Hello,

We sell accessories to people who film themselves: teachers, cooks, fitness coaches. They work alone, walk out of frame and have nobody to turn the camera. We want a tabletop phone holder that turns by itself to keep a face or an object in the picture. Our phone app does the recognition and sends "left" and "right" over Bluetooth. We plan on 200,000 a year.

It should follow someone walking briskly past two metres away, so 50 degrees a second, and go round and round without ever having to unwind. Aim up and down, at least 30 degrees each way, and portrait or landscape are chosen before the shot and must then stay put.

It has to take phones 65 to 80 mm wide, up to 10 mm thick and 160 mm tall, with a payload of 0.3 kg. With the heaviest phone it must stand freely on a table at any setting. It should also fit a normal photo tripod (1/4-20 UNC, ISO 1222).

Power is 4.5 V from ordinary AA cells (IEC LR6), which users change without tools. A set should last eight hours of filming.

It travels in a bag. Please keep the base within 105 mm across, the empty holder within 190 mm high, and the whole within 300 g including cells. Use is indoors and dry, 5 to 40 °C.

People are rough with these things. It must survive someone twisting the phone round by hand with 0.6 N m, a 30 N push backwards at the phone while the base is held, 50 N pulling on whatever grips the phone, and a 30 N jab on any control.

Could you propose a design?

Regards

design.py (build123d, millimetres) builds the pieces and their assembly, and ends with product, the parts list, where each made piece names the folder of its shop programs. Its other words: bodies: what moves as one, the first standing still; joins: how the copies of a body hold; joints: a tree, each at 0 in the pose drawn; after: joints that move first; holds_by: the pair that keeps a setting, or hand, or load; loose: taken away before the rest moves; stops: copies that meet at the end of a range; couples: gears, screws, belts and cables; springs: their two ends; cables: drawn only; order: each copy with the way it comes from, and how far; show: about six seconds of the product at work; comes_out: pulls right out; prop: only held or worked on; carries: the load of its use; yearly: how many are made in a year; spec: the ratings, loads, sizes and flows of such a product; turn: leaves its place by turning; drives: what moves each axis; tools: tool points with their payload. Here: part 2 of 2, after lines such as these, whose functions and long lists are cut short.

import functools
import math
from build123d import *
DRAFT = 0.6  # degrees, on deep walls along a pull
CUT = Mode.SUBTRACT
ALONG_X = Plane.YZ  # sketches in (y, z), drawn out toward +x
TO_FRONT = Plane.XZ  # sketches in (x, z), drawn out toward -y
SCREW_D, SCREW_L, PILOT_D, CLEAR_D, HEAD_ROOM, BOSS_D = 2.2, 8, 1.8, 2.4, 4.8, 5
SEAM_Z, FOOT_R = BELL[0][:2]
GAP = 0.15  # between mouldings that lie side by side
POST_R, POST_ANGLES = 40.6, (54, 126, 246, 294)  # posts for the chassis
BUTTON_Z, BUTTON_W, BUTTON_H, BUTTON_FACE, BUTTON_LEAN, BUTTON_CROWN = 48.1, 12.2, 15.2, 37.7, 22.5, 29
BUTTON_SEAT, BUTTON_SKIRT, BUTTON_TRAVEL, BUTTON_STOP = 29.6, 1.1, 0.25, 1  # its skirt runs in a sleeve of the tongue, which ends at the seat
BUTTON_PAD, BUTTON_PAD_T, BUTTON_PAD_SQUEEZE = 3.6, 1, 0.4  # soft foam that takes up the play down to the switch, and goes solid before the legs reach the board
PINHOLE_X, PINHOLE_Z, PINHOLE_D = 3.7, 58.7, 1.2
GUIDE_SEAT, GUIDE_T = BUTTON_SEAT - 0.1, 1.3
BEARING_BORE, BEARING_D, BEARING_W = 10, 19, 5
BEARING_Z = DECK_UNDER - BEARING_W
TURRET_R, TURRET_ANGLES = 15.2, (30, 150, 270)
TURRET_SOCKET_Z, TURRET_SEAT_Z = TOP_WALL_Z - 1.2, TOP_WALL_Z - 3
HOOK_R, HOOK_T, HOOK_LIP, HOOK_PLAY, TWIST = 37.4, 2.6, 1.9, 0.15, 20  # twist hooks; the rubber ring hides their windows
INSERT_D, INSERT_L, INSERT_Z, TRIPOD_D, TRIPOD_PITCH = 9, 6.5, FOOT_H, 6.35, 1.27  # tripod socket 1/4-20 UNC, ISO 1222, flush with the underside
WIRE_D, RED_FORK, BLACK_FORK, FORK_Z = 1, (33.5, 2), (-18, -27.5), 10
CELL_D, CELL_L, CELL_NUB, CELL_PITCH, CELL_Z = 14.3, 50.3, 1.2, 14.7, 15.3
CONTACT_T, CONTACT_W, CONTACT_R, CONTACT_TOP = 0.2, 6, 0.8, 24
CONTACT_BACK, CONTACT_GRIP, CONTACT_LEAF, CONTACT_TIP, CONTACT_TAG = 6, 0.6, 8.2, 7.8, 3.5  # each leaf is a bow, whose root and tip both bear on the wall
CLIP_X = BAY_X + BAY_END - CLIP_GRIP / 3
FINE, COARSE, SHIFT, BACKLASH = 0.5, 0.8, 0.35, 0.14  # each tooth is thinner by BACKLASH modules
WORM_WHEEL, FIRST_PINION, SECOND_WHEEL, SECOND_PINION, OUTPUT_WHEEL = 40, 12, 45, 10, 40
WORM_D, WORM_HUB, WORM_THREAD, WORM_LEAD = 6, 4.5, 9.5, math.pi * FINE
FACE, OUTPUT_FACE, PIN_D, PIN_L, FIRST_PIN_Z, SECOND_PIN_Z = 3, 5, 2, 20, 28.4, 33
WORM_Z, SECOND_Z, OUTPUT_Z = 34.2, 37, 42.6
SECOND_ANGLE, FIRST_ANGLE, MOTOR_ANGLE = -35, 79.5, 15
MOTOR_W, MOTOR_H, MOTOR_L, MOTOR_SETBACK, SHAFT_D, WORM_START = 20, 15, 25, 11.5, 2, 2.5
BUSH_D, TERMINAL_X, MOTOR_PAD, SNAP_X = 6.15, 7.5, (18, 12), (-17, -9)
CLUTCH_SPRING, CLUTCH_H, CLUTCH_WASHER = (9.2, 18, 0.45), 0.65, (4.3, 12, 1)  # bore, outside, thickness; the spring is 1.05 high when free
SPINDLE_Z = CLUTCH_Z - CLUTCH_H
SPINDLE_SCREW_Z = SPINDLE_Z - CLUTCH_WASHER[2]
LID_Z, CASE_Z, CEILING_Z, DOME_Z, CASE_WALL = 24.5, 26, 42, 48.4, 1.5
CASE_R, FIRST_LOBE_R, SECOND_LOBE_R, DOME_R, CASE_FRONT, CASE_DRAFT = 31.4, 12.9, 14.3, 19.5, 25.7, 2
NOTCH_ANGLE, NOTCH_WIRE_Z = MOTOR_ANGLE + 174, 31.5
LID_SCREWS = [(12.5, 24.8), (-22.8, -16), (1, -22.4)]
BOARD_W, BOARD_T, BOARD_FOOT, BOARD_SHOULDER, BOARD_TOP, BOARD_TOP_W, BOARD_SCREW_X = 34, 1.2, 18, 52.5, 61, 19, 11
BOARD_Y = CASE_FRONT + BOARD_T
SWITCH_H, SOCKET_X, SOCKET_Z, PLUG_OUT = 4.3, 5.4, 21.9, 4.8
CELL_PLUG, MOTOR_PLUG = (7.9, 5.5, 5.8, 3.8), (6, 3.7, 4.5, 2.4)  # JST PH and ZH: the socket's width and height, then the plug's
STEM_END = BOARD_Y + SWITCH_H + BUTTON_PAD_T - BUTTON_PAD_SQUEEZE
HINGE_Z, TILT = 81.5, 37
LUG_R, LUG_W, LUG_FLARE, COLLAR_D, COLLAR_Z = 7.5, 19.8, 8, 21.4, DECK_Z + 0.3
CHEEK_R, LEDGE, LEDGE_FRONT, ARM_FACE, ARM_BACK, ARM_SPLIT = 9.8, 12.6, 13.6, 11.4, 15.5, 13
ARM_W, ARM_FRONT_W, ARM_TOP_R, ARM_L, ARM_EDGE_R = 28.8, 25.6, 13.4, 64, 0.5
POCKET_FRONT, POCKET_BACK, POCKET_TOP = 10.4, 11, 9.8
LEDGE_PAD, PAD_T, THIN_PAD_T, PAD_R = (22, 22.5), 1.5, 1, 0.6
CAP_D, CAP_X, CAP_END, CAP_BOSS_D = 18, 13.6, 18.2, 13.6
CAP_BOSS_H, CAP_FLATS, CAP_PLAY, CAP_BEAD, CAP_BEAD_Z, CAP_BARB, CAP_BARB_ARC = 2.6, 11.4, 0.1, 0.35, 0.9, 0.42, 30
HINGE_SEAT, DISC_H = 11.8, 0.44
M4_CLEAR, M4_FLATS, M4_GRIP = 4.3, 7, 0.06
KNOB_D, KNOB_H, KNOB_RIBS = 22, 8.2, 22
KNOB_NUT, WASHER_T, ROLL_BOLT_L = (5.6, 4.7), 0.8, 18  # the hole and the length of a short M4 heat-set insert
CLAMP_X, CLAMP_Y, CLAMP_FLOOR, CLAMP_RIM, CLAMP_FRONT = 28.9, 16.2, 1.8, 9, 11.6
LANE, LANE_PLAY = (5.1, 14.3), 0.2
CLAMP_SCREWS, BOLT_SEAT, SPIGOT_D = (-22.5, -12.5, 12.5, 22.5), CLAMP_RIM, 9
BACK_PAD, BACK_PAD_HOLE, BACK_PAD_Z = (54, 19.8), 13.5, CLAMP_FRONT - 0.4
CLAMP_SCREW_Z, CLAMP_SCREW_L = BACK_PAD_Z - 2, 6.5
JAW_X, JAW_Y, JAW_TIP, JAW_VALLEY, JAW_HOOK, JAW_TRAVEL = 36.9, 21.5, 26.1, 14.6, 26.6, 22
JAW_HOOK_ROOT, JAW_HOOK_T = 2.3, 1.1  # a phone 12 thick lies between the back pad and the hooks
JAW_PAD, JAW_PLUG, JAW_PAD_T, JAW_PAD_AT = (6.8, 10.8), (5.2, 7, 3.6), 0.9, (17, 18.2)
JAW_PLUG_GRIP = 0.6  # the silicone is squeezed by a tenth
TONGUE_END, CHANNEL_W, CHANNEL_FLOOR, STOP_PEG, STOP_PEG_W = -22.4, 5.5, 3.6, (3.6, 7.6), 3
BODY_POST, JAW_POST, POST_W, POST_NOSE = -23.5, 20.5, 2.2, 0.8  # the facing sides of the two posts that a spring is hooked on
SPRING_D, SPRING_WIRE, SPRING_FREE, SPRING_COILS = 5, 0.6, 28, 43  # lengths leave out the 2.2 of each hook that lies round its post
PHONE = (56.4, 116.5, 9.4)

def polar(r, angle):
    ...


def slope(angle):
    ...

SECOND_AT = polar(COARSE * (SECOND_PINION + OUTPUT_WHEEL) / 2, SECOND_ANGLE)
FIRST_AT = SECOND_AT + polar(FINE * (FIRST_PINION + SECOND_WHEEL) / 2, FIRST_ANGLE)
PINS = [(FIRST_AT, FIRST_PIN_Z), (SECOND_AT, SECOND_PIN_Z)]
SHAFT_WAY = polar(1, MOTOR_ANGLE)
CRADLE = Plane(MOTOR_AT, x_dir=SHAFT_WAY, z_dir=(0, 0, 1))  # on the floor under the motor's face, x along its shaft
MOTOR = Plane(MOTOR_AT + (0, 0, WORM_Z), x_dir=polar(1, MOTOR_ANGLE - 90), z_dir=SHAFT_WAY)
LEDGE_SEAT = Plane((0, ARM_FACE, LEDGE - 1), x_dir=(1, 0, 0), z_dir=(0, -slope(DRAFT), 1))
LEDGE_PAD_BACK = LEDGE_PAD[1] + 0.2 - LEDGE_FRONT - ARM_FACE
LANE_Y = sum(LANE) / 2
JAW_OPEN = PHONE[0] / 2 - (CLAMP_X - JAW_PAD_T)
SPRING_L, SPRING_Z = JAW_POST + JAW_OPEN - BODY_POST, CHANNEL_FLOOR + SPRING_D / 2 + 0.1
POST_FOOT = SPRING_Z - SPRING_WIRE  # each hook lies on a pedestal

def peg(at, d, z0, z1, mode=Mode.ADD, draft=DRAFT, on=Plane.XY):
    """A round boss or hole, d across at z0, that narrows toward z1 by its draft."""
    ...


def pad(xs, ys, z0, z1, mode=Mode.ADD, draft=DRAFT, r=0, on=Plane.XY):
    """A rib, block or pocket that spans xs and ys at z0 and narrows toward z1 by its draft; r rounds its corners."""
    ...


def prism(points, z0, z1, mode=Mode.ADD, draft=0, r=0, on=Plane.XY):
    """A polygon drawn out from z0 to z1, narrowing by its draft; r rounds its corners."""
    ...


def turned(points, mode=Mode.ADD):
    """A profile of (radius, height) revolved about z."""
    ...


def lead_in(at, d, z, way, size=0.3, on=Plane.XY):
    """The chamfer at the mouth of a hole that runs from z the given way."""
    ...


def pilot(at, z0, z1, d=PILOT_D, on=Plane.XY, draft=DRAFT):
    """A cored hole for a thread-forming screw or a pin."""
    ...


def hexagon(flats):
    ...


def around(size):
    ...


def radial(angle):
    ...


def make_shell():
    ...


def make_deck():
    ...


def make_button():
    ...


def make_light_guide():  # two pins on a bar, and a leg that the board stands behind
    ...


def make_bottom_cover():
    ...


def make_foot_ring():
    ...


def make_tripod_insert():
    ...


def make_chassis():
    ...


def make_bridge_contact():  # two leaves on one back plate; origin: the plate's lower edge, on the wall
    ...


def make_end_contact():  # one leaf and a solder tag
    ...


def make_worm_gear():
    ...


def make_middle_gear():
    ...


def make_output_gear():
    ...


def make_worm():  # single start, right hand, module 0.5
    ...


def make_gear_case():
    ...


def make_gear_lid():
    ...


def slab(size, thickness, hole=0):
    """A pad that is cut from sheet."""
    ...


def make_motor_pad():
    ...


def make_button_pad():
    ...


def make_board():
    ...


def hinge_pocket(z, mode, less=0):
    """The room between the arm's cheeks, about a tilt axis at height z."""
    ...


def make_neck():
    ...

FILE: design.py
def make_arm():
    top, reach = ARM_L + ARM_TOP_R, ARM_W / 2 + 2
    toe, heel = polar(CHEEK_R, -90 - TILT), polar(CHEEK_R, -90 + TILT)
    ledge_front = LEDGE - (LEDGE_FRONT + ARM_FACE) * slope(DRAFT)
    with BuildPart() as face:  # seen from the front: a waist that narrows to the round top
        with BuildSketch(TO_FRONT.offset(-ARM_SPLIT)):
            with BuildLine():
                Polyline((ARM_TOP_R, ARM_L), (ARM_W / 2 + 0.3, 30), (reach, -12), (-reach, -12), (-ARM_W / 2 - 0.3, 30), (-ARM_TOP_R, ARM_L))
                ThreePointArc((-ARM_TOP_R, ARM_L), (0, top), (ARM_TOP_R, ARM_L))
            make_face()
        extrude(amount=30, both=True, taper=1)
    with BuildPart() as arm:
        with BuildSketch(ALONG_X):
            with BuildLine():
                Polyline((ARM_BACK, 26), (ARM_BACK, top + 1), (ARM_FACE, top + 1), (ARM_FACE, LEDGE), (-LEDGE_FRONT, ledge_front), (0.6 - LEDGE_FRONT, 3))
                Spline((0.6 - LEDGE_FRONT, 3), (-11.2, -3.2), toe, tangents=[(0.064, -1), polar(1, -TILT)])
                ThreePointArc(toe, (0, -CHEEK_R), heel)
                Spline(heel, (11.7, -2), (14.5, 9), (ARM_BACK, 26), tangents=[polar(1, TILT), (0, 1)])
            make_face()
        extrude(amount=reach, both=True)
        side = [(ARM_FRONT_W / 2, -LEDGE_FRONT - 0.5), (ARM_W / 2, ARM_SPLIT), (ARM_W / 2 - 0.7, ARM_BACK + 0.5)]
        prism(side + [(-x, y) for x, y in reversed(side)], -12, top + 2, Mode.INTERSECT)
        add(face.part, mode=Mode.INTERSECT)
        fillet(arm.edges().filter_by(lambda e: e.center().Y < -LUG_R and abs(e.center().X) > LUG_W / 2), ARM_EDGE_R)  # the ledge's corners and the cheeks' fronts
        hinge_pocket(0, CUT)
        # The mouth of the pocket: its two edges meet the lug's flanks at full tilt
        stop = LUG_R / math.cos(math.radians(TILT + LUG_FLARE))
        mouth = [(0, stop), (stop + 0.4, -0.4), (20, -0.4), (20, -12), (-20, -12), (-20, 0.2), (0.2 - stop, 0.2)]
        with BuildPart(mode=CUT):
            prism(mouth, -LUG_W, LUG_W, on=ALONG_X)
            pad(around(LUG_W + 2 * CHEEK_R * slope(DRAFT)), around(60), -CHEEK_R, POCKET_TOP, Mode.INTERSECT)
        pad(around(LEDGE_PAD[0] + 0.4), (-30, LEDGE_PAD_BACK + GAP), 0, 3, CUT, 0, on=LEDGE_SEAT)
        for way in (-1, 1):
            peg((0, 0), CAP_D + 0.4, way * CAP_X, way * reach, CUT, 0, ALONG_X)
            with BuildPart():  # the cap's boss: two barbs, and two flats that let the cap go oval over them
                peg((0, 0), CAP_BOSS_D, way * CAP_X, way * (CAP_X + CAP_BOSS_H), draft=0, on=ALONG_X)
                pad(around(2 * reach + 2), around(CAP_FLATS), -CAP_D, CAP_D, Mode.INTERSECT, 0)
                r, tip = CAP_BOSS_D / 2, CAP_BOSS_D / 2 + CAP_BARB
                barb = [(CAP_BEAD_Z + 0.15, r - 0.5), (CAP_BEAD_Z + 0.15, r), (CAP_BEAD_Z + 0.45, tip), (1.7, tip), (CAP_BOSS_H, r - 0.1), (CAP_BOSS_H, r - 0.5)]
                for start in (0, 180 - CAP_BARB_ARC):
                    with BuildSketch(Plane.XZ.rotated((start, 0, 0)), mode=Mode.PRIVATE) as section:
                        Polygon(*[(way * (CAP_X + x), z) for x, z in barb], align=None)
                    revolve(section.sketch, Axis.X, CAP_BARB_ARC)
            peg((0, 0), CAP_D - 1, way * (CAP_X - 1.5), way * CAP_X, draft=0, on=ALONG_X)
        # Hinge screw, its trapped nut and the clamp's spigot
        peg((0, 0), M4_CLEAR, -reach, reach, CUT, 0, ALONG_X)
        peg((0, 0), 9.4, HINGE_SEAT, reach, CUT, -DRAFT, ALONG_X)
        prism(hexagon(M4_FLATS + 0.1), -HINGE_SEAT, -reach, CUT, -DRAFT, on=ALONG_X)
        peg((0, ARM_L), M4_CLEAR, -ARM_BACK, -ARM_FACE, CUT, 0, TO_FRONT)
        peg((0, ARM_L), SPIGOT_D + 0.25, -ARM_FACE, -ARM_SPLIT, CUT, 1, TO_FRONT)
        lead_in((0, ARM_L), SPIGOT_D + 0.25, -ARM_FACE, -1, on=TO_FRONT)
    return arm.part


def make_ledge_pad():
    return slab(LEDGE_PAD, PAD_T)


def make_hinge_cap():
    r, h, bore = CAP_D / 2, CAP_END - CAP_X, CAP_BOSS_D / 2 + CAP_PLAY + CAP_BEAD
    bead = [(bore, CAP_BEAD_Z + 0.4), (bore - CAP_BEAD, CAP_BEAD_Z + 0.15), (bore - CAP_BEAD, CAP_BEAD_Z - 0.1)]  # snaps behind the arm's barbs
    with BuildPart() as cap:
        turned([(bore + 0.2, 0), (r, 0), (r - 0.5, h - 1.3), (r - 1.8, h), (0, h), (0, h - 1.3), (bore - 0.7, h - 1.3), (bore, h - 1.8), *bead, (bore, 0.2)])
        fillet(cap.edges().filter_by(GeomType.CIRCLE).filter_by(lambda e: abs(e.radius - r + 0.5) < 0.01), 1.5)
    return cap.part


def make_knob():  # z = 0 is its open side, toward the arm
    with BuildPart() as knob:
        peg((0, 0), KNOB_D, 0, KNOB_H, draft=1)
        chamfer(knob.edges().sort_by(Axis.Z)[-1], 0.5)
        for k in range(KNOB_RIBS):
            peg(polar(KNOB_D / 2 + 0.25, 360 * k / KNOB_RIBS), 1.8, 0, KNOB_H, CUT, -DRAFT)
        # Cored round a boss that holds a knurled nut
        peg((0, 0), KNOB_D - 4.6, 0, KNOB_H - 1.7, CUT, 1)
        peg((0, 0), KNOB_NUT[0] + 5, KNOB_H - 1.7, WASHER_T + 0.1, draft=1)
        pilot((0, 0), WASHER_T + 0.1, KNOB_H - 1.7, KNOB_NUT[0])
    return knob.part


def in_lane(width):
    return LANE_Y - width / 2, LANE_Y + width / 2


def make_clamp_body():
    with BuildPart() as body:
        pad(around(2 * CLAMP_X), around(2 * CLAMP_Y), CLAMP_RIM, 0)
        chamfer(body.edges().group_by(Axis.Z)[0].filter_by(Axis.X), 1.3)
        # Two lanes for the tongues, each open at one end, with a stop peg and a spring's post; bosses and spigot
        pad(around(2 * CLAMP_X - 3.6), around(2 * LANE[1]), CLAMP_RIM, CLAMP_FLOOR, CUT)
        for turn in (radial(0), radial(180)):
            pad((0, CLAMP_X + 2), LANE, CLAMP_RIM, CLAMP_FLOOR, CUT, on=turn)
            pad(around(2 * CLAMP_X - 1), (LANE[0] - 1.3, LANE[0] + 0.1), CLAMP_FLOOR, CLAMP_RIM - 2.2, on=turn)
            pad(STOP_PEG, in_lane(STOP_PEG_W), CLAMP_FLOOR, CHANNEL_FLOOR - 0.1, draft=0, on=turn)
            pad((1 - CLAMP_X, BODY_POST), in_lane(POST_W + 1), POST_FOOT, CLAMP_FLOOR, draft=-DRAFT, on=turn)
            pad((BODY_POST - POST_W, BODY_POST), in_lane(POST_W), POST_FOOT, CLAMP_RIM - 0.1, r=0.8, on=turn)  # the cover keeps the hook on
        for x in CLAMP_SCREWS:
            peg((x, 0), BOSS_D - 0.2, CLAMP_FLOOR, CLAMP_RIM - 1.2)
            pilot((x, 0), CLAMP_RIM - 1.2, CLAMP_FLOOR)
        peg((0, 0), 8.2, CLAMP_FLOOR, CLAMP_RIM - 2)
        peg((0, 0), SPIGOT_D, 0, -1.4, draft=1)
        chamfer(body.edges().sort_by(Axis.Z)[0], 0.3)
        peg((0, 0), M4_CLEAR - 0.1, -1.4, CLAMP_RIM, CUT, -DRAFT)
    return body.part


def make_clamp_cover():
    with BuildPart() as cover:
        side = [(CLAMP_Y, CLAMP_RIM), (CLAMP_Y - 0.05, CLAMP_RIM + 0.9), (CLAMP_Y - 3.4, CLAMP_FRONT)]
        prism(side + [(-y, z) for y, z in reversed(side)], -CLAMP_X, CLAMP_X, on=ALONG_X)
        pad(around(BACK_PAD[0] + 0.3), around(BACK_PAD[1] + 0.3), CLAMP_FRONT, BACK_PAD_Z, CUT, 0, PAD_R)
        # Bosses and the bolt's hexagon
        pad(around(12), around(2 * LANE[0] - 0.4), CLAMP_RIM, CLAMP_RIM - 2, r=4)
        prism(hexagon(M4_FLATS - M4_GRIP), BOLT_SEAT, CLAMP_FRONT, CUT)
        peg((0, 0), M4_CLEAR, 0, CLAMP_FRONT, CUT, 0)
        for x in CLAMP_SCREWS:
            peg((x, 0), 7.4, CLAMP_RIM, CLAMP_RIM - 2, draft=1)
            peg((x, 0), BOSS_D + 0.1, CLAMP_RIM - 2, CLAMP_RIM - 1.2, CUT, 10)
            peg((x, 0), HEAD_ROOM - 0.2, CLAMP_SCREW_Z, CLAMP_FRONT, CUT, -1)
            peg((x, 0), CLEAR_D, 0, CLAMP_FRONT, CUT, 0)
    return cover.part


def make_back_pad():
    return slab(BACK_PAD, THIN_PAD_T, BACK_PAD_HOLE)


def jaw_pockets(mode=CUT):
    """The jaw's head is cored from its inner side, with a pocket for each pad."""
    for way in (-1, 1):
        y, z = way * JAW_PAD_AT[0], JAW_PAD_AT[1]
        pad((y - JAW_PLUG[0] / 2, y + JAW_PLUG[0] / 2), (z - JAW_PLUG[1] / 2, z + JAW_PLUG[1] / 2), CLAMP_X, CLAMP_X + JAW_PLUG[2] + 1, mode, r=1, on=ALONG_X)
    prism([(3.4, 2.3), (3.4, 12.4), (-10, 12.4), (-10.8, 13.2), (-19.6, 13.2), (-19.6, 8.7), (-13.6, 2.3)], CLAMP_X, JAW_X - 2.6, mode, 1, 0.8, ALONG_X)
    prism([(15.6, 5.4), (19.6, 9), (19.6, 13.2), (15.6, 13.2)], CLAMP_X, JAW_X - 2.6, mode, 1, 0.6, ALONG_X)


def root_core(mode=CUT):
    """The pocket in the jaw's back that cores the root of its tongue."""
    pad((CLAMP_X + 1.2, JAW_X - 2.7), (LANE_Y - 3.9, LANE_Y + 3.1), 0, JAW_VALLEY - 2.6, mode, r=1)


def nose_window(mode=CUT):
    """The room under the nose of the jaw's post, which the mould reaches through the tongue."""
    pad((JAW_POST + POST_W, JAW_POST + POST_W + POST_NOSE + 0.4), in_lane(POST_W + 0.4), SPRING_Z + 1, 0, mode, -DRAFT)


def make_jaw():  # the right jaw, closed; the left one is the same turned half round
    upper = [(14.4, 0.3), (JAW_Y, 7.9), (JAW_Y, JAW_TIP), (13.8, JAW_TIP), (9, JAW_VALLEY)]
    outline = upper + [(-y, z) for y, z in reversed(upper)]
    crown, apex, front = 52, 10, CLAMP_RIM - LANE_PLAY
    with BuildPart() as jaw:
        prism(outline, CLAMP_X, JAW_X + 1, draft=1, r=1.8, on=ALONG_X)
        peg((JAW_X - crown, apex), 2 * crown, -30, 30, Mode.INTERSECT, 0, TO_FRONT)
        chamfer(jaw.faces().sort_by(Axis.X)[-1].edges(), 1.1)
        prism([(JAW_X - 2.3, JAW_VALLEY + 0.6), (JAW_X + 0.3, JAW_VALLEY - 4.6), (JAW_X + 0.3, JAW_VALLEY + 0.6)], -8.6, 8.6, CUT, on=TO_FRONT)
        with BuildPart():  # the hooks at the finger tips
            prism(outline, CLAMP_X, JAW_HOOK, r=1.8, on=ALONG_X)
            hook = [(CLAMP_X, JAW_TIP - JAW_HOOK_ROOT), (CLAMP_X, JAW_TIP + 1), (JAW_HOOK + 1.4, JAW_TIP + 1), (JAW_HOOK, JAW_TIP - 0.4), (JAW_HOOK, JAW_TIP - JAW_HOOK_T)]
            prism(hook, -30, 30, Mode.INTERSECT, on=TO_FRONT)
        jaw_pockets()
        # Hollow tongue with the spring's channel, its hooked post and the slot for the stop peg
        pad((TONGUE_END, CLAMP_X + 1), (LANE[0] + LANE_PLAY, LANE[1] - LANE_PLAY), front, CLAMP_FLOOR + LANE_PLAY, r=0.8)
        pad((TONGUE_END - 1, JAW_POST + POST_W + 3.2), in_lane(CHANNEL_W), front, POST_FOOT, CUT)
        pad((TONGUE_END - 1, JAW_POST), in_lane(CHANNEL_W - 0.07), POST_FOOT, CHANNEL_FLOOR, CUT)
        pad((JAW_POST, JAW_POST + POST_W + POST_NOSE), in_lane(POST_W), POST_FOOT, front, r=0.5)
        nose_window()
        pad((STOP_PEG[0] - JAW_TRAVEL, STOP_PEG[1] + 0.3), in_lane(STOP_PEG_W + 2 * LANE_PLAY), 0, CHANNEL_FLOOR + 0.1, CUT, 0)
        root_core()
    return jaw.part


def make_jaw_pad():  # z = 0 is the jaw's face; the plug points to -z
    with BuildPart() as grip:
        pad(around(JAW_PAD[0]), around(JAW_PAD[1]), 0, JAW_PAD_T, draft=10, r=1.2)
        pad(around(JAW_PLUG[0] + JAW_PLUG_GRIP), around(JAW_PLUG[1] + JAW_PLUG_GRIP), 0, -JAW_PLUG[2], r=1)
        chamfer(grip.edges().group_by(Axis.Z)[0], 0.6)
    return grip.part


def make_jaw_spring():  # it pulls, and has a hook at each end
    return ring(SPRING_D - 2 * SPRING_WIRE, SPRING_D, SPRING_L)


# Bought parts


def ring(bore, d, h):
    with BuildPart() as part:
        turned([(bore / 2, 0), (d / 2, 0), (d / 2, h), (bore / 2, h)])
    return part.part


def pan_screw(d, length, head_d, head_h, point):
    """A pan-head screw with a cross recess."""
    with BuildPart() as screw:
        turned([(0, -length), (point[0] / 2, -length), (d / 2, point[1] - length), (d / 2, 0), (head_d / 2, 0), (head_d / 2, 0.5 * head_h), (0.32 * head_d, head_h), (0, head_h)])
        for angle in (0, 90):
            pad(around(0.55 * head_d), around(0.13 * head_d), head_h, 0.4 * head_h, CUT, 0, on=radial(angle))
    return screw.part


def make_screw(length=SCREW_L):
    return pan_screw(SCREW_D, length, 4.2, 1.83, (0.4, 1.76))


def make_spindle_screw():
    return pan_screw(3.5, 25, 6.6, 2.9, (0.7, 2.8))


def make_hinge_screw():
    return pan_screw(4, 30, 8, 3.1, (3.1, 0.48))


def hex_head(h):
    prism(hexagon(M4_FLATS), 0, h)
    turned([(0, 0), (3.5, 0), (4.1, 0.45), (4.1, h - 0.45), (3.5, h), (0, h)], Mode.INTERSECT)


def make_nut():
    with BuildPart() as nut:
        hex_head(3.2)
        peg((0, 0), 4, 0, 3.2, CUT, 0)
    return nut.part


def make_knob_nut():  # its knurl, 6.3 across, melts into the knob and isn't drawn
    return ring(4, KNOB_NUT[0], -KNOB_NUT[1])


def make_roll_bolt():
    with BuildPart() as bolt:
        hex_head(2.8)
        turned([(0, 0), (2, 0), (2, 0.48 - ROLL_BOLT_L), (1.55, -ROLL_BOLT_L), (0, -ROLL_BOLT_L)])
    return bolt.part


def make_washer():
    return ring(M4_CLEAR, 9, WASHER_T)


def disc_spring(bore, d, thickness, h):
    """A disc spring that is pressed to height h; its inner rim is down."""
    with BuildPart() as disc:
        turned([(bore / 2, 0), (d / 2, h - thickness), (d / 2, h), (bore / 2, thickness)])
    return disc.part


def make_disc_spring():  # DIN 2093 A8, 0.6 high when free
    return disc_spring(4.2, 8, 0.4, DISC_H)


def make_clutch_spring():
    return disc_spring(*CLUTCH_SPRING, CLUTCH_H)


def make_clutch_washer():
    return ring(*CLUTCH_WASHER)


def make_bearing_inner():
    return ring(BEARING_BORE, 12.9, BEARING_W)


def make_bearing_outer():
    with BuildPart() as outer:
        turned([(6.5, 0.3), (8.1, 0.3), (8.1, 0), (BEARING_D / 2, 0), (BEARING_D / 2, BEARING_W), (8.1, BEARING_W), (8.1, BEARING_W - 0.3), (6.5, BEARING_W - 0.3)])
    return outer.part


def make_gear_pin():
    with BuildPart() as pin:
        peg((0, 0), PIN_D, 0, PIN_L, draft=0)
        chamfer(pin.edges().filter_by(GeomType.CIRCLE), 0.2)
    return pin.part


def make_cell():
    r = CELL_D / 2
    with BuildPart() as cell:
        turned([(0, 0), (r - 0.4, 0), (r, 0.5), (r, CELL_L - CELL_NUB - 0.5), (r - 0.4, CELL_L - CELL_NUB), (2.55, CELL_L - CELL_NUB), (2.55, CELL_L), (0, CELL_L)])
    return cell.part


def make_motor():  # size 130; the shaft points to +z from the front face
    with BuildPart() as motor:
        peg((0, 0), MOTOR_W, 0, -MOTOR_L, draft=0)
        pad(around(30), around(MOTOR_H), 0, -MOTOR_L, Mode.INTERSECT, 0)
        peg((0, 0), BUSH_D, 0, 1.7, draft=0)
        peg((0, 0), 10, -MOTOR_L, -MOTOR_L - 2, draft=0)
        for side in (-1, 1):
            pad((side * TERMINAL_X - 0.2, side * TERMINAL_X + 0.2), around(2), -MOTOR_L, -MOTOR_L - 2, draft=0)
        peg((0, 0), 13, -2, -20, CUT, 0)
        peg((0, 0), SHAFT_D + 0.05, 2, -MOTOR_L - 1, CUT, 0)
    return motor.part


def make_motor_rotor():
    with BuildPart() as rotor:
        peg((0, 0), SHAFT_D, WORM_START + WORM_HUB + WORM_THREAD, -MOTOR_L - 0.9, draft=0)
        peg((0, 0), 12.4, -2.1, -19.9, draft=0)
    return rotor.part


def make_switch():
    with BuildPart() as switch:
        pad(around(6), around(6), 0, 3.5, draft=0)
        peg((0, 0), 4.2, 2 - BUTTON_TRAVEL, 2.8, CUT, 0)
        peg((0, 0), 3.6, 2.8, 3.5, CUT, 0)
    return switch.part


def make_switch_plunger():
    with BuildPart() as plunger:
        turned([(0, 2), (2.05, 2), (2.05, 2.8), (1.75, 2.8), (1.75, SWITCH_H), (0, SWITCH_H)])
    return plunger.part


def make_socket(sizes=CELL_PLUG):  # side entry; its mouth faces -y, and a slot in its roof takes the plug's key
    width, height, plug_w, plug_h = sizes
    floor = (height - plug_h) / 2
    with BuildPart() as socket:
        pad(around(width), (-3, 3), 0, height, draft=0)
        pad(around(plug_w), (-3, 2), floor, floor + plug_h, CUT, 0)
        pad(around(2.2), (-3, 2), floor + plug_h, height, CUT, 0)
    return socket.part


def make_plug(sizes=CELL_PLUG):
    _, height, plug_w, plug_h = sizes
    floor = (height - plug_h) / 2
    with BuildPart() as plug:
        pad(around(plug_w + 0.04), (-PLUG_OUT, 2), floor, floor + plug_h, draft=0)
        pad(around(2), (-PLUG_OUT, 1.5), floor + plug_h, height - 0.2, draft=0)
    return plug.part


def make_motor_socket():
    return make_socket(MOTOR_PLUG)


def make_motor_plug():
    return make_plug(MOTOR_PLUG)


def make_phone():  # its back lies on z = 0
    w, h, t = PHONE
    with BuildPart() as phone:
        pad(around(w), around(h), 0, t, draft=0, r=9)
        fillet(phone.edges().group_by(Axis.Z)[0] + phone.edges().group_by(Axis.Z)[-1], 2)
        with BuildSketch(Plane.XY.offset(t)):
            RectangleRounded(w - 5.4, h - 5.4, 6.3)
            with Locations((0, h / 2 - 2.7)):
                RectangleRounded(28, 8.6, 3, mode=CUT)
        extrude(amount=-0.15, mode=CUT)
        with BuildSketch(Plane.XY.offset(t)), Locations((0, h / 2 - 4.4)):  # earpiece and front camera
            SlotOverall(8, 1.2)
            with Locations((7, 0)):
                Circle(0.9)
        extrude(amount=-0.4, mode=CUT)
        pad((w / 2 - 1, w / 2 + 0.4), (22, 34), t / 2 - 0.9, t / 2 + 0.9, draft=0)
        for x in (-19, -17, -15, 13, 15, 17, 19):
            peg((x, t / 2), 1.2, h / 2, h / 2 - 1, CUT, 0, TO_FRONT)
    return phone.part


def meshed(way, angle, count, other):
    """The angle at which a gear of other teeth meshes with one of count teeth, which stands at angle and sees it that way."""
    return way + 180 + (way - angle) * count / other + 180 / other


if __name__ == "__main__":
    second_turn = meshed(SECOND_ANGLE, 0, OUTPUT_WHEEL, SECOND_PINION)
    first_turn = meshed(FIRST_ANGLE, second_turn, SECOND_WHEEL, FIRST_PINION)
    tooth_along = MOTOR_SETBACK - WORM_START - math.radians(first_turn - MOTOR_ANGLE - 90) * FINE * WORM_WHEEL / 2
    worm_turn = -360 * tooth_along / WORM_LEAD
    hinge, flipped = Pos(0, 0, HINGE_Z), Rot(180, 0, 0)
    roll_at = Vector(0, ARM_FACE, HINGE_Z + ARM_L)
    clamp = Pos(roll_at) * Rot(90, 0, 0)
    knob = Pos(0, ARM_BACK, roll_at.Z) * Rot(-90, 0, 0)
    right, left = (hinge * Location(Plane((0, 0, 0), x_dir=(0, 1, 0), z_dir=(way, 0, 0))) for way in (1, -1))
    board = Pos(0, -CASE_FRONT, BUTTON_Z) * Rot(90, 0, 0)
    cell_port, motor_port = [board * Pos(side * SOCKET_X, SOCKET_Z - BUTTON_Z, BOARD_T) for side in (1, -1)]
    jaws = [clamp * Rot(0, 0, turn) * Pos(JAW_OPEN, 0, 0) for turn in (0, 180)]
    clip_z = CONTACT_TOP - CONTACT_T - CONTACT_R - CONTACT_BACK
    clips = lambda y: [Rot(0, 0, turn) * Pos(CLIP_X, y, clip_z) for turn in (0, 180)]
    phone_z = HINGE_Z + LEDGE - 1 + PAD_T - 0.14 + PHONE[1] / 2
    screw, washer, jaw, jaw_pad = make_screw(), make_washer(), make_jaw(), make_jaw_pad()
    cell, pin, cap, spring = make_cell(), make_gear_pin(), make_hinge_cap(), make_jaw_spring()
    bridge, end, disc, clamp_screw = make_bridge_contact(), make_end_contact(), make_disc_spring(), make_screw(CLAMP_SCREW_L)
    assembly = Compound(children=[
        Location() * make_shell(),  # Shell-1
        Location() * make_deck(),  # Deck-1
        Location() * make_button(),  # Button-1
        Pos(0, BUTTON_PAD_T - STEM_END, BUTTON_Z) * Rot(90, 0, 0) * make_button_pad(),  # Button pad-1
        Pos(0, -GUIDE_SEAT, PINHOLE_Z) * Rot(90, 0, 0) * make_light_guide(),  # Light guide-1
        Location() * make_bottom_cover(),  # Bottom cover-1
        Location() * make_foot_ring(),  # Foot ring-1
        Pos(0, 0, INSERT_Z) * make_tripod_insert(),  # Tripod insert-1
        Location() * make_chassis(),  # Chassis-1
        *[Pos(polar(POST_R, angle) + (0, 0, SEAM_Z)) * flipped * screw for angle in POST_ANGLES],  # Chassis screw
        *[place * bridge for place in clips(-CELL_PITCH / 2)],  # Bridge contact
        *[place * end for place in clips(CELL_PITCH)],  # End contact
        *[Pos(0, row * CELL_PITCH, CELL_Z) * Rot(0, 90 if row else -90, 0) * Pos(0, 0, -CELL_L / 2) * cell for row in (-1, 0, 1)],  # Cell
        Location() * make_gear_case(),  # Gear case-1
        *[Pos(polar(TURRET_R, angle) + (0, 0, TURRET_SEAT_Z)) * flipped * screw for angle in TURRET_ANGLES],  # Case screw
        Location() * make_gear_lid(),  # Gear lid-1
        *[Pos(*at, LID_Z) * flipped * screw for at in LID_SCREWS],  # Lid screw
        *[Pos(at + (0, 0, z)) * pin for at, z in PINS],  # Gear pin
        Location(CRADLE) * Pos(-MOTOR_L / 2, 0, CASE_Z) * make_motor_pad(),  # Motor pad-1
        Location(MOTOR) * make_motor(),  # Motor-1
        Location(MOTOR) * make_motor_rotor(),  # Motor rotor-1
        Location(MOTOR) * Pos(0, 0, WORM_START) * Rot(0, 0, worm_turn) * make_worm(),  # Worm-1
        Pos(FIRST_AT + (0, 0, WORM_Z - FACE / 2)) * Rot(0, 0, first_turn) * make_worm_gear(),  # Worm gear-1
        Pos(SECOND_AT + (0, 0, SECOND_Z)) * Rot(0, 0, second_turn) * make_middle_gear(),  # Middle gear-1

        Location() * make_output_gear(),  # Output gear-1
        Pos(0, 0, SPINDLE_Z) * make_clutch_spring(),  # Clutch spring-1
        Pos(0, 0, SPINDLE_SCREW_Z) * make_clutch_washer(),  # Clutch washer-1
        Pos(0, 0, SPINDLE_SCREW_Z) * flipped * make_spindle_screw(),  # Spindle screw-1
        Pos(0, 0, BEARING_Z) * make_bearing_outer(),  # Bearing outer-1
        Pos(0, 0, BEARING_Z) * make_bearing_inner(),  # Bearing inner-1
        board * make_board(),  # Board-1
        *[board * Pos(side * BOARD_SCREW_X, 0, BOARD_T) * screw for side in (-1, 1)],  # Board screw
        board * Pos(0, 0, BOARD_T) * make_switch(),  # Switch-1
        board * Pos(0, 0, BOARD_T) * make_switch_plunger(),  # Switch plunger-1
        cell_port * make_socket(),  # Socket-1
        cell_port * make_plug(),  # Plug-1
        motor_port * make_motor_socket(),  # Motor socket-1
        motor_port * make_motor_plug(),  # Motor plug-1
        Location() * make_neck(),  # Neck-1
        hinge * make_arm(),  # Arm-1
        hinge * Location(LEDGE_SEAT) * Pos(0, LEDGE_PAD_BACK - LEDGE_PAD[1] / 2, 0) * make_ledge_pad(),  # Ledge pad-1
        right * Pos(0, 0, HINGE_SEAT) * washer,  # Hinge washer-1
        *[right * Pos(0, 0, HINGE_SEAT + WASHER_T + 2 * DISC_H * k) * Rot(180 * k, 0, 0) * disc for k in (0, 1)],  # Disc spring
        right * Pos(0, 0, HINGE_SEAT + WASHER_T + 2 * DISC_H) * make_hinge_screw(),  # Hinge screw-1
        left * Pos(0, 0, HINGE_SEAT) * make_nut(),  # Hinge nut-1
        *[side * Pos(0, 0, CAP_X) * cap for side in (right, left)],  # Hinge cap
        clamp * make_clamp_body(),  # Clamp body-1
        clamp * make_clamp_cover(),  # Clamp cover-1
        *[clamp * Pos(x, 0, CLAMP_SCREW_Z) * clamp_screw for x in CLAMP_SCREWS],  # Clamp screw
        clamp * Pos(0, 0, BACK_PAD_Z) * make_back_pad(),  # Back pad-1
        clamp * Pos(0, 0, BOLT_SEAT) * make_roll_bolt(),  # Roll bolt-1
        knob * washer,  # Knob washer-1
        knob * Pos(0, 0, WASHER_T) * flipped * make_knob_nut(),  # Knob nut-1
        knob * Pos(0, 0, 0.1) * make_knob(),  # Knob-1
        *[place * jaw for place in jaws],  # Jaw
        *[place * Pos(CLAMP_X, way * JAW_PAD_AT[0], JAW_PAD_AT[1]) * Rot(0, -90, 0) * Rot(0, 0, 90) * jaw_pad for place in jaws for way in (-1, 1)],  # Jaw pad
        *[clamp * Rot(0, 0, turn) * Pos(BODY_POST, LANE_Y, SPRING_Z) * Rot(0, 90, 0) * spring for turn in (0, 180)],  # Jaw spring
        Pos(0, ARM_FACE - BACK_PAD_Z - 1, phone_z) * Rot(90, 0, 0) * make_phone(),  # Phone-1
    ])

UP, DOWN, FRONT, BACK, RIGHT, LEFT = [0, 0, 1], [0, 0, -1], [0, -1, 0], [0, 1, 0], [1, 0, 0], [-1, 0, 0]
ROLL_Z = HINGE_Z + ARM_L
PLUG_Y, MOTOR_PLUG_Y, PLUG_Z = -BOARD_Y - CELL_PLUG[1] / 2, -BOARD_Y - MOTOR_PLUG[1] / 2, SOCKET_Z - PLUG_OUT
TAG_X, TAG_Z = CLIP_X + 1.4, 14.8
NOTCH_WAY = polar(1, NOTCH_ANGLE)
NOTCH = NOTCH_WAY * (CASE_R - 0.6) + (0, 0, NOTCH_WIRE_Z)
BLACK, GREY, WHITE, RUBBER, FOAM = "#1c1c1e plastic", "#2a2a2c plastic", "#ece9df plastic", "black rubber", "dark grey foam"
MOTOR_NAME = "brushed DC motor, size 130, long knurled shaft, varistor, wound for 2.7 V: 6800 rpm free, 0.67 A and 1.5 mN m stalled"


def copies(name, count):
    return [f"{name}-{k + 1}" for k in range(count)]


def made(name, material, finish, **more):
    return {name: {"folder": name.lower().replace(" ", "_"), "material": material, "finish": finish, **more}}


def put(names, way=UP, travel=30):
    return {"put": [names] if isinstance(names, str) else names, "from": list(way), "travel": travel}


def lead(colour, start, leaves, points, plug_x, plug_y=PLUG_Y):
    """A 26 AWG wire from a terminal, along the given points, up into a plug."""
    return {"d": WIRE_D, "finish": f"{colour} plastic", "through": [["base", list(start), list(leaves)], *[["base", list(at), list(way)] for at, way in points],
                                                               ["base", [plug_x, plug_y, PLUG_Z], UP]]}


product = {
    "name": "360 degree object tracking phone holder",
    "yearly": 200000,
    "pieces": {
        **made("Shell", "ABS", BLACK), **made("Deck", "ABS", BLACK), **made("Button", "ABS", BLACK), **made("Light guide", "PC", "clear"),
        **made("Button pad", "foam", FOAM),
        **made("Bottom cover", "ABS", BLACK), **made("Foot ring", "rubber EPDM", RUBBER), **made("Chassis", "ABS", BLACK),
        **made("Tripod insert", "brass C360", "brass", threads=[{"male": False, "d": TRIPOD_D, "pitch": TRIPOD_PITCH, "from": [0, 0, 0], "to": [0, 0, INSERT_L]}]),
        **made("Bridge contact", "spring steel", "nickel", flexible=True), **made("End contact", "spring steel", "nickel", flexible=True),
        **made("Gear case", "ABS", BLACK), **made("Gear lid", "ABS", BLACK), **made("Motor pad", "foam", FOAM),
        **made("Worm", "acetal (POM)", WHITE), **made("Worm gear", "PA6", WHITE), **made("Middle gear", "acetal (POM)", WHITE), **made("Output gear", "PA6", WHITE),
        **made("Board", "FR4", "green plastic"),
        **made("Neck", "PC-ABS", GREY), **made("Arm", "ABS", GREY), **made("Ledge pad", "rubber EPDM", RUBBER), **made("Hinge cap", "PA6", GREY),
        **made("Knob", "ABS", GREY), **made("Clamp body", "ABS", GREY), **made("Clamp cover", "ABS", GREY), **made("Back pad", "rubber EPDM", RUBBER),
        **made("Jaw", "PC-ABS", GREY), **made("Jaw pad", "silicone", RUBBER), **made("Jaw spring", "spring steel", "steel"),
        **{f"{where} screw": {"bought": f"TAPPING {SCREW_D}x{SCREW_L}"} for where in ("Chassis", "Case", "Lid", "Board")},
        "Clamp screw": {"bought": f"TAPPING {SCREW_D}x{CLAMP_SCREW_L}"}, "Spindle screw": {"bought": "TAPPING 3.5x25"},
        "Clutch spring": {"bought": "disc spring DIN 2093 C18, 18 x 9.2 x 0.45, 214 N at 0.45 mm", "finish": "blackened steel", "material": "spring steel", "grams": 0.65},
        "Clutch washer": {"bought": "large washer ISO 7093, 4.3 x 12 x 1", "finish": "zinc steel", "material": "steel", "grams": 0.77},
        "Hinge screw": {"bought": "ISO7045 M4x30"}, "Hinge nut": {"bought": "ISO4032 M4"},
        "Hinge washer": {"bought": "ISO7089 M4"},
        "Disc spring": {"bought": "disc spring DIN 2093 A8, 8 x 4.2 x 0.4, 210 N at 0.15 mm", "finish": "blackened steel", "material": "spring steel", "grams": 0.11},
        "Roll bolt": {"bought": f"ISO4017 M4x{ROLL_BOLT_L}"}, "Knob washer": {"bought": "ISO7089 M4"},
        "Knob nut": {"bought": "knurled brass heat-set insert, M4, 4.7 long, 6.3 over the knurl, for a 5.6 hole", "finish": "brass", "material": "brass", "grams": 0.6,
                     "threads": [{"male": False, "d": 4, "pitch": 0.7, "from": [0, 0, 0], "to": [0, 0, -KNOB_NUT[1]]}]},
        "Gear pin": {"bought": "ISO2338 2x20"},
        "Bearing outer": {"bought": "BEARING 6800"}, "Bearing inner": {"bought": "BEARING 6800"},
        "Cell": {"bought": "CELL AA"},
        "Motor": {"bought": MOTOR_NAME, "finish": "zinc steel", "material": "steel", "grams": 11},
        "Motor rotor": {"bought": MOTOR_NAME, "finish": "steel", "material": "steel", "grams": 6},
        "Switch": {"bought": "tactile switch 6 x 6 x 4.3, 12 V 50 mA, 1.6 N return dome", "finish": "black plastic", "material": "PA6", "grams": 0.2},
        "Switch plunger": {"bought": "tactile switch 6 x 6 x 4.3, 12 V 50 mA, 1.6 N return dome", "finish": "black plastic", "material": "PA6", "grams": 0.05},
        "Socket": {"bought": "JST PH socket S2B-PH-SM4, 2 poles, 2 A", "finish": WHITE, "material": "PA6", "grams": 0.3},
        "Plug": {"bought": "JST PH plug PHR-2, 2 poles, 2 A", "finish": WHITE, "material": "PA6", "grams": 0.2},
        "Motor socket": {"bought": "JST ZH socket S2B-ZR-SM4A, 2 poles, 1 A", "finish": WHITE, "material": "PA6", "grams": 0.15},
        "Motor plug": {"bought": "JST ZH plug ZHR-2, 2 poles, 1 A", "finish": WHITE, "material": "PA6", "grams": 0.1},
        "Phone": {"bought": "smartphone", "finish": "#0c0d10 plastic", "material": "glass", "grams": 110, "prop": True},
    },
    "bodies": {
        "base": ["Shell-1"],
        "neck": ["Neck-1", "Output gear-1", "Clutch spring-1", "Clutch washer-1", "Spindle screw-1", "Bearing inner-1"],
        "middle gear": ["Middle gear-1"],
        "worm gear": ["Worm gear-1"],
        "rotor": ["Motor rotor-1", "Worm-1"],
        "button": ["Button-1", "Button pad-1", "Switch plunger-1"],
        "arm": ["Arm-1", "Ledge pad-1", "Hinge screw-1", "Hinge nut-1", "Hinge washer-1", *copies("Disc spring", 2), *copies("Hinge cap", 2)],
        "clamp": ["Clamp body-1", "Clamp cover-1", "Back pad-1", "Roll bolt-1", "Knob washer-1", *copies("Clamp screw", 4), *copies("Jaw spring", 2)],
        "knob": ["Knob-1", "Knob nut-1"],
        "right jaw": ["Jaw-1", "Jaw pad-1", "Jaw pad-2"],
        "left jaw": ["Jaw-2", "Jaw pad-3", "Jaw pad-4"],
        "phone": ["Phone-1"],
    },
    "joins": [
        ["Bearing outer-1", "Deck-1", "press"],  # and shut in between the deck and the gear case's tower
        ["Bottom cover-1", "Tripod insert-1", "overmould"],  # the plastic fills its groove and knurl
        ["Knob nut-1", "Knob-1", "press"],
        # The cover twists on under three hooks, and the chassis' stud snaps into its hole. The stud has no ramp: it bears the torque of a tripod
        # screw (1.5 N m, 47 N) either way, and a fingertip lifts it with 7 N to free the cover.
        ["Bottom cover-1", "Chassis-1", "snap"],
        ["Button-1", "Deck-1", "snap"],  # from the front; it slides behind its barbs
        ["Light guide-1", "Deck-1", "press"],  # and shut in by the board
        *[[name, "Chassis-1", "clamp"] for name in copies("Bridge contact", 2) + copies("End contact", 2)],
        *[[name, "Gear case-1", "press"] for name in copies("Gear pin", 2)],  # and shut in between two blind holes
        ["Motor-1", "Gear lid-1", "snap"], ["Worm-1", "Motor rotor-1", "press"],
        *[[name, "Board-1", "solder"] for name in ["Switch-1", "Socket-1", "Motor socket-1"]],
        ["Plug-1", "Socket-1", "press"], ["Motor plug-1", "Motor socket-1", "press"],  # held by the friction lock that they are sold with
        ["Foot ring-1", "Bottom cover-1", "glue"],  # the ring and the die-cut pads are self-adhesive
        ["Motor pad-1", "Gear lid-1", "glue"], ["Button pad-1", "Button-1", "glue"], ["Ledge pad-1", "Arm-1", "glue"], ["Back pad-1", "Clamp cover-1", "glue"],
        ["Roll bolt-1", "Clamp cover-1", "press"],  # keyed by its hexagon; the press only keeps it while the knob is off
        *[[name, "Arm-1", "snap"] for name in copies("Hinge cap", 2)],
        *[[f"Jaw pad-{k + 1}", f"Jaw-{k // 2 + 1}", "press"] for k in range(4)],
    ],
    "joints": [
        {"name": "pan", "type": "hinge", "on": "base", "moves": "neck", "at": [0, 0, BEARING_Z], "axis": UP},
        {"name": "middle gear", "type": "hinge", "on": "base", "moves": "middle gear", "at": [SECOND_AT.X, SECOND_AT.Y, SECOND_Z], "axis": UP},
        {"name": "worm gear", "type": "hinge", "on": "base", "moves": "worm gear", "at": [FIRST_AT.X, FIRST_AT.Y, WORM_Z], "axis": UP},
        {"name": "rotor", "type": "hinge", "on": "base", "moves": "rotor", "at": list(MOTOR.origin), "axis": list(SHAFT_WAY)},
        # The switch's dome returns the button, and the switch is its stop. The foam first gives 0.5, until it is solid, which the range leaves out
        {"name": "button", "type": "slide", "on": "base", "moves": "button", "at": [0, -BUTTON_SEAT, BUTTON_Z], "axis": BACK, "range": [0, BUTTON_TRAVEL], "holds_by": "hand"},
        # Two disc springs squeeze the cheeks with 225 N: about 0.6 N m of friction, against 0.2 from a 300 g phone at full tilt.
        {"name": "tilt", "type": "hinge", "on": "neck", "moves": "arm", "at": [0, 0, HINGE_Z], "axis": RIGHT, "range": [-TILT, TILT], "holds_by": ["Arm-1", "Neck-1"]},
        # The closed clamp turns all round. The ledge limits it with a phone in it or the jaws over 10 out, and takes phones to 92 wide in landscape.
        {"name": "roll", "type": "hinge", "on": "arm", "moves": "clamp", "at": [0, ARM_FACE, ROLL_Z], "axis": FRONT,
         "holds_by": ["Clamp body-1", "Arm-1"], "after": {"knob": 90}},
        {"name": "knob", "type": "screw", "on": "clamp", "moves": "knob", "at": [0, ARM_BACK, ROLL_Z], "axis": BACK, "pitch": 0.7, "range": [0, 2340], "comes_out": True},
        *[{"name": f"{side} jaw", "type": "slide", "on": "clamp", "moves": f"{side} jaw", "at": [0, ARM_FACE - 6, ROLL_Z + way[0] * LANE_Y], "axis": way,
           "range": [-JAW_OPEN, JAW_TRAVEL - JAW_OPEN]} for side, way in (("right", RIGHT), ("left", LEFT))],
        # The phone is gripped by the jaws, with 6 to 14 N, and put in by hand; it has no guide
        {"name": "phone", "type": "slide", "on": "clamp", "moves": "phone", "at": [0, -6, ROLL_Z], "axis": FRONT, "range": [0, 60], "loose": True, "after": {"right jaw": 6, "left jaw": 6}},
    ],
    "stops": [
        *[{"joint": "tilt", "at": way * TILT, "between": ["Arm-1", "Neck-1"]} for way in (-1, 1)],
        {"joint": "button", "at": 0, "between": ["Button-1", "Deck-1"]},
        {"joint": "button", "at": BUTTON_TRAVEL, "between": ["Switch plunger-1", "Switch-1"]},
        *[{"joint": f"{side} jaw", "at": at, "between": [f"Jaw-{k}", "Clamp body-1"]} for side, k in (("right", 1), ("left", 2)) for at in (-JAW_OPEN, JAW_TRAVEL - JAW_OPEN)],
    ],
    "couples": [
        {"follows": "middle gear", "drive": "pan", "ratio": -OUTPUT_WHEEL / SECOND_PINION, "between": ["Middle gear-1", "Output gear-1"]},
        {"follows": "worm gear", "drive": "middle gear", "ratio": -SECOND_WHEEL / FIRST_PINION, "between": ["Worm gear-1", "Middle gear-1"]},
        {"follows": "rotor", "drive": "worm gear", "ratio": WORM_WHEEL, "between": ["Worm-1", "Worm gear-1"]},
    ],
    "springs": [{"copy": f"Jaw spring-{k}", "from": ["clamp", [way * BODY_POST, ARM_FACE - SPRING_Z, ROLL_Z + way * LANE_Y]],
                 "to": [f"{side} jaw", [way * (JAW_POST + JAW_OPEN), ARM_FACE - SPRING_Z, ROLL_Z + way * LANE_Y]]} for side, k, way in (("right", 1, 1), ("left", 2, -1))],
    # At 2.7 V and 0.4 mN m the motor runs at 5000 rpm: over 600:1, and at 25% through worm and spurs, 50 degrees a second and 0.06 N m. It stalls at 0.22.
    # The clutch is pressed with 210 N and slips at about 0.45 N m (0.25 to 0.6): above the motor's stall, below the 0.9 at which teeth yield.
    "drives": [{"joint": "pan", "by": ["Motor-1", "Motor rotor-1"], "rated": 0.06, "peak": 0.2, "speed": 50, "brake": False}],
    "tools": [{"on": "Clamp cover-1", "at": [0, -5.5, ROLL_Z], "payload_kg": 0.3}],
    # Rails: VBAT, 4.5 V and 0.7 A at most, from three AA cells in series through the end contacts, the first two wires, the PH plug, a transistor against
    # reversed cells and a 0.5 A resettable fuse; +3V0, 20 mA, from a regulator on the board, for the radio chip and two LEDs.
    # Motor: an H-bridge of four 4 A transistors on VBAT, through the smaller ZH plug and the last two wires; neither plug mates with the other's socket.
    # The chip shuts the bridge when the button is pressed, and when a 0.22 ohm shunt shows over 0.42 A for a second (a stall).
    # It measures VBAT and pulses the bridge, so that the motor gets no more than 2.7 V on average.
    # There is no brake, encoder or sensor: the worm holds, and the phone's camera closes the loop.
    # Forks grip all four wires; the cells' pair has slack to lower the chassis and reach the plugs.
    "cables": [
        lead("red", (TAG_X, CELL_PITCH, TAG_Z), (1, -0.6, -0.2),
             [((*RED_FORK, FORK_Z), FRONT), ((33.5, -17, 13), (-0.2, -1, 0)), ((24, -29, 13), (-1, -0.4, 0)), ((11.5, PLUG_Y, 12), LEFT)], SOCKET_X + 1),
        lead("black", (-TAG_X, -CELL_PITCH, TAG_Z), (-1, -0.6, 0),
             [((-32.5, -22, 13), (0.5, -1, -0.2)), ((*BLACK_FORK, FORK_Z), RIGHT), ((-9, -33, 9), (0.4, -1, 0)), ((-1, -40, 9), RIGHT), ((5.4, -34.5, 10.5), (0, 1, 0.4))], SOCKET_X - 1),
        lead("red", MOTOR.from_local_coords((TERMINAL_X, 0, -MOTOR_L - 2)), -SHAFT_WAY,
             [(NOTCH + (0, 0, 2), NOTCH_WAY), ((-33.8, -9.5, 31.5), (0.2, -1, -0.4)), ((-29, -20, 27), (0.6, -1, -0.5)), ((-21, -29, 20), (1, -0.3, -1)), ((-10.4, PLUG_Y, 13.2), RIGHT)], -SOCKET_X - 0.75, MOTOR_PLUG_Y),
        lead("black", MOTOR.from_local_coords((-TERMINAL_X, 0, -MOTOR_L - 2)), (-0.8, -0.6, 0),
             [((-26, 2, 33), (0.1, -1, -0.2)), (NOTCH, NOTCH_WAY), ((-34.4, -9.5, 29.8), (0.2, -1, -0.4)), ((-31.3, -20, 26), (0.5, -1, -0.4)), ((-23, -30.2, 19.5), (1, -0.5, -1)),
              ((-10, PLUG_Y, 11.8), RIGHT)], 0.75 - SOCKET_X, MOTOR_PLUG_Y),
    ],
    "order": [
        put("Shell-1"),
        {"group": "deck", "steps": [put("Deck-1"), put(["Bearing outer-1", "Bearing inner-1"], DOWN, 12), put("Light guide-1", BACK, 6)]},
        put("@deck", UP, 40),
        {"group": "board", "steps": [put("Board-1"), put(["Switch-1", "Switch plunger-1"], FRONT, 10), put(["Socket-1", "Motor socket-1"], FRONT, 10)]},
        {"group": "case", "steps": [put("Gear case-1"), put(copies("Gear pin", 2), DOWN, 28), put("@board", FRONT, 10), put(copies("Board screw", 2), FRONT, 12)]},
        # The shell lies upside down from here to the cover: every screw is driven downward, and each gear drops on its pin and into mesh in sight.
        put("@case", DOWN, 65), put(copies("Case screw", 3), DOWN, 65),
        {"group": "button", "steps": [put("Button-1"), put("Button pad-1", BACK, 8)]},
        put("@button", FRONT, 15),
        put("Neck-1", UP, 30), *[put(name, DOWN, 65) for name in ("Output gear-1", "Clutch spring-1", "Clutch washer-1", "Spindle screw-1")],
        put("Middle gear-1", DOWN, 50), put("Worm gear-1", DOWN, 45),
        {"group": "motor", "steps": [put(["Motor-1", "Motor rotor-1"]), put("Worm-1", SHAFT_WAY, 16)]},
        {"group": "lid", "steps": [put("Gear lid-1"), put("Motor pad-1", UP, 20), put("@motor", UP, 20)]},
        put("@lid", DOWN, 45), put(copies("Lid screw", 3), DOWN, 30), put(["Plug-1", "Motor plug-1"], DOWN, 25),
        {"group": "chassis", "steps": [put("Chassis-1"), put(copies("Bridge contact", 2) + copies("End contact", 2), UP, 12)]},
        put("@chassis", DOWN, 25), put(copies("Chassis screw", 4), DOWN, 12), put(copies("Cell", 3), DOWN, 22),
        {"group": "cover", "steps": [put("Tripod insert-1"), put("Bottom cover-1", UP, 10), put("Foot ring-1", DOWN, 5)]},
        {**put("@cover", DOWN, 10), "turn": {"at": [0, 0, 0], "axis": UP, "angle": -TWIST}},
        put("Arm-1", UP, 25), put("Ledge pad-1", UP, 10), put("Hinge nut-1", LEFT, 10), put("Hinge washer-1", RIGHT, 10),
        put("Disc spring-1", RIGHT, 10), put("Disc spring-2", RIGHT, 10), put("Hinge screw-1", RIGHT, 36), put("Hinge cap-1", RIGHT, 8), put("Hinge cap-2", LEFT, 8),
        {"group": "clamp", "steps": [put("Clamp body-1"), put(copies("Jaw", 2), FRONT, 15), put(copies("Jaw spring", 2), FRONT, 12),
                                     {"put": ["Clamp cover-1"], "path": [[0, -4, 0], [0, 0, 45]]},
                                     put(copies("Clamp screw", 4), FRONT, 20), put("Roll bolt-1", FRONT, 35), put("Back pad-1", FRONT, 15),
                                     put(["Jaw pad-1", "Jaw pad-2"], LEFT, 8), put(["Jaw pad-3", "Jaw pad-4"], RIGHT, 8)]},
        put("@clamp", FRONT, 15), put("Knob washer-1", BACK, 10),
        {"group": "knob", "steps": [put("Knob-1"), put("Knob nut-1", FRONT, 8)]},
        put("@knob", BACK, 10),
        put("Phone-1", UP, 80),
    ],
    "show": [
        {"move": {"button": BUTTON_TRAVEL}, "seconds": 0.3}, {"move": {"button": 0}, "seconds": 0.2}, {"light": True, "seconds": 0.2},
        {"move": {"pan": -50, "tilt": -20}, "seconds": 1.2}, {"move": {"pan": 30, "tilt": 20}, "seconds": 1.6},
        {"move": {"right jaw": 6, "left jaw": 6, "tilt": 0, "knob": 90}, "seconds": 0.5}, {"move": {"phone": 16}, "seconds": 0.3},
        {"move": {"roll": 90}, "seconds": 0.8}, {"move": {"phone": 0, "knob": 0}, "seconds": 0.3},
        {"move": {"right jaw": 0, "left jaw": 0}, "seconds": 0.3}, {"move": {"pan": -45}, "seconds": 1.5},
    ],
    "carries": [{"on": ["Ledge pad-1"], "newtons": 3}],
    "spec": {"grams": 288, "size": [104, 104, None], "volts": 4.5, "mates": [["Tripod insert-1", "1/4-20"]],
             "loads": [{"joint": "tilt", "newtons": 30}, {"joint": "right jaw", "newtons": 50}, {"joint": "button", "newtons": 30}, {"joint": "pan", "newton_metres": 0.6},
                       {"on": "Clamp body-1", "newtons": 30, "way": BACK, "at": [0, ARM_FACE, ROLL_Z]}]},
}
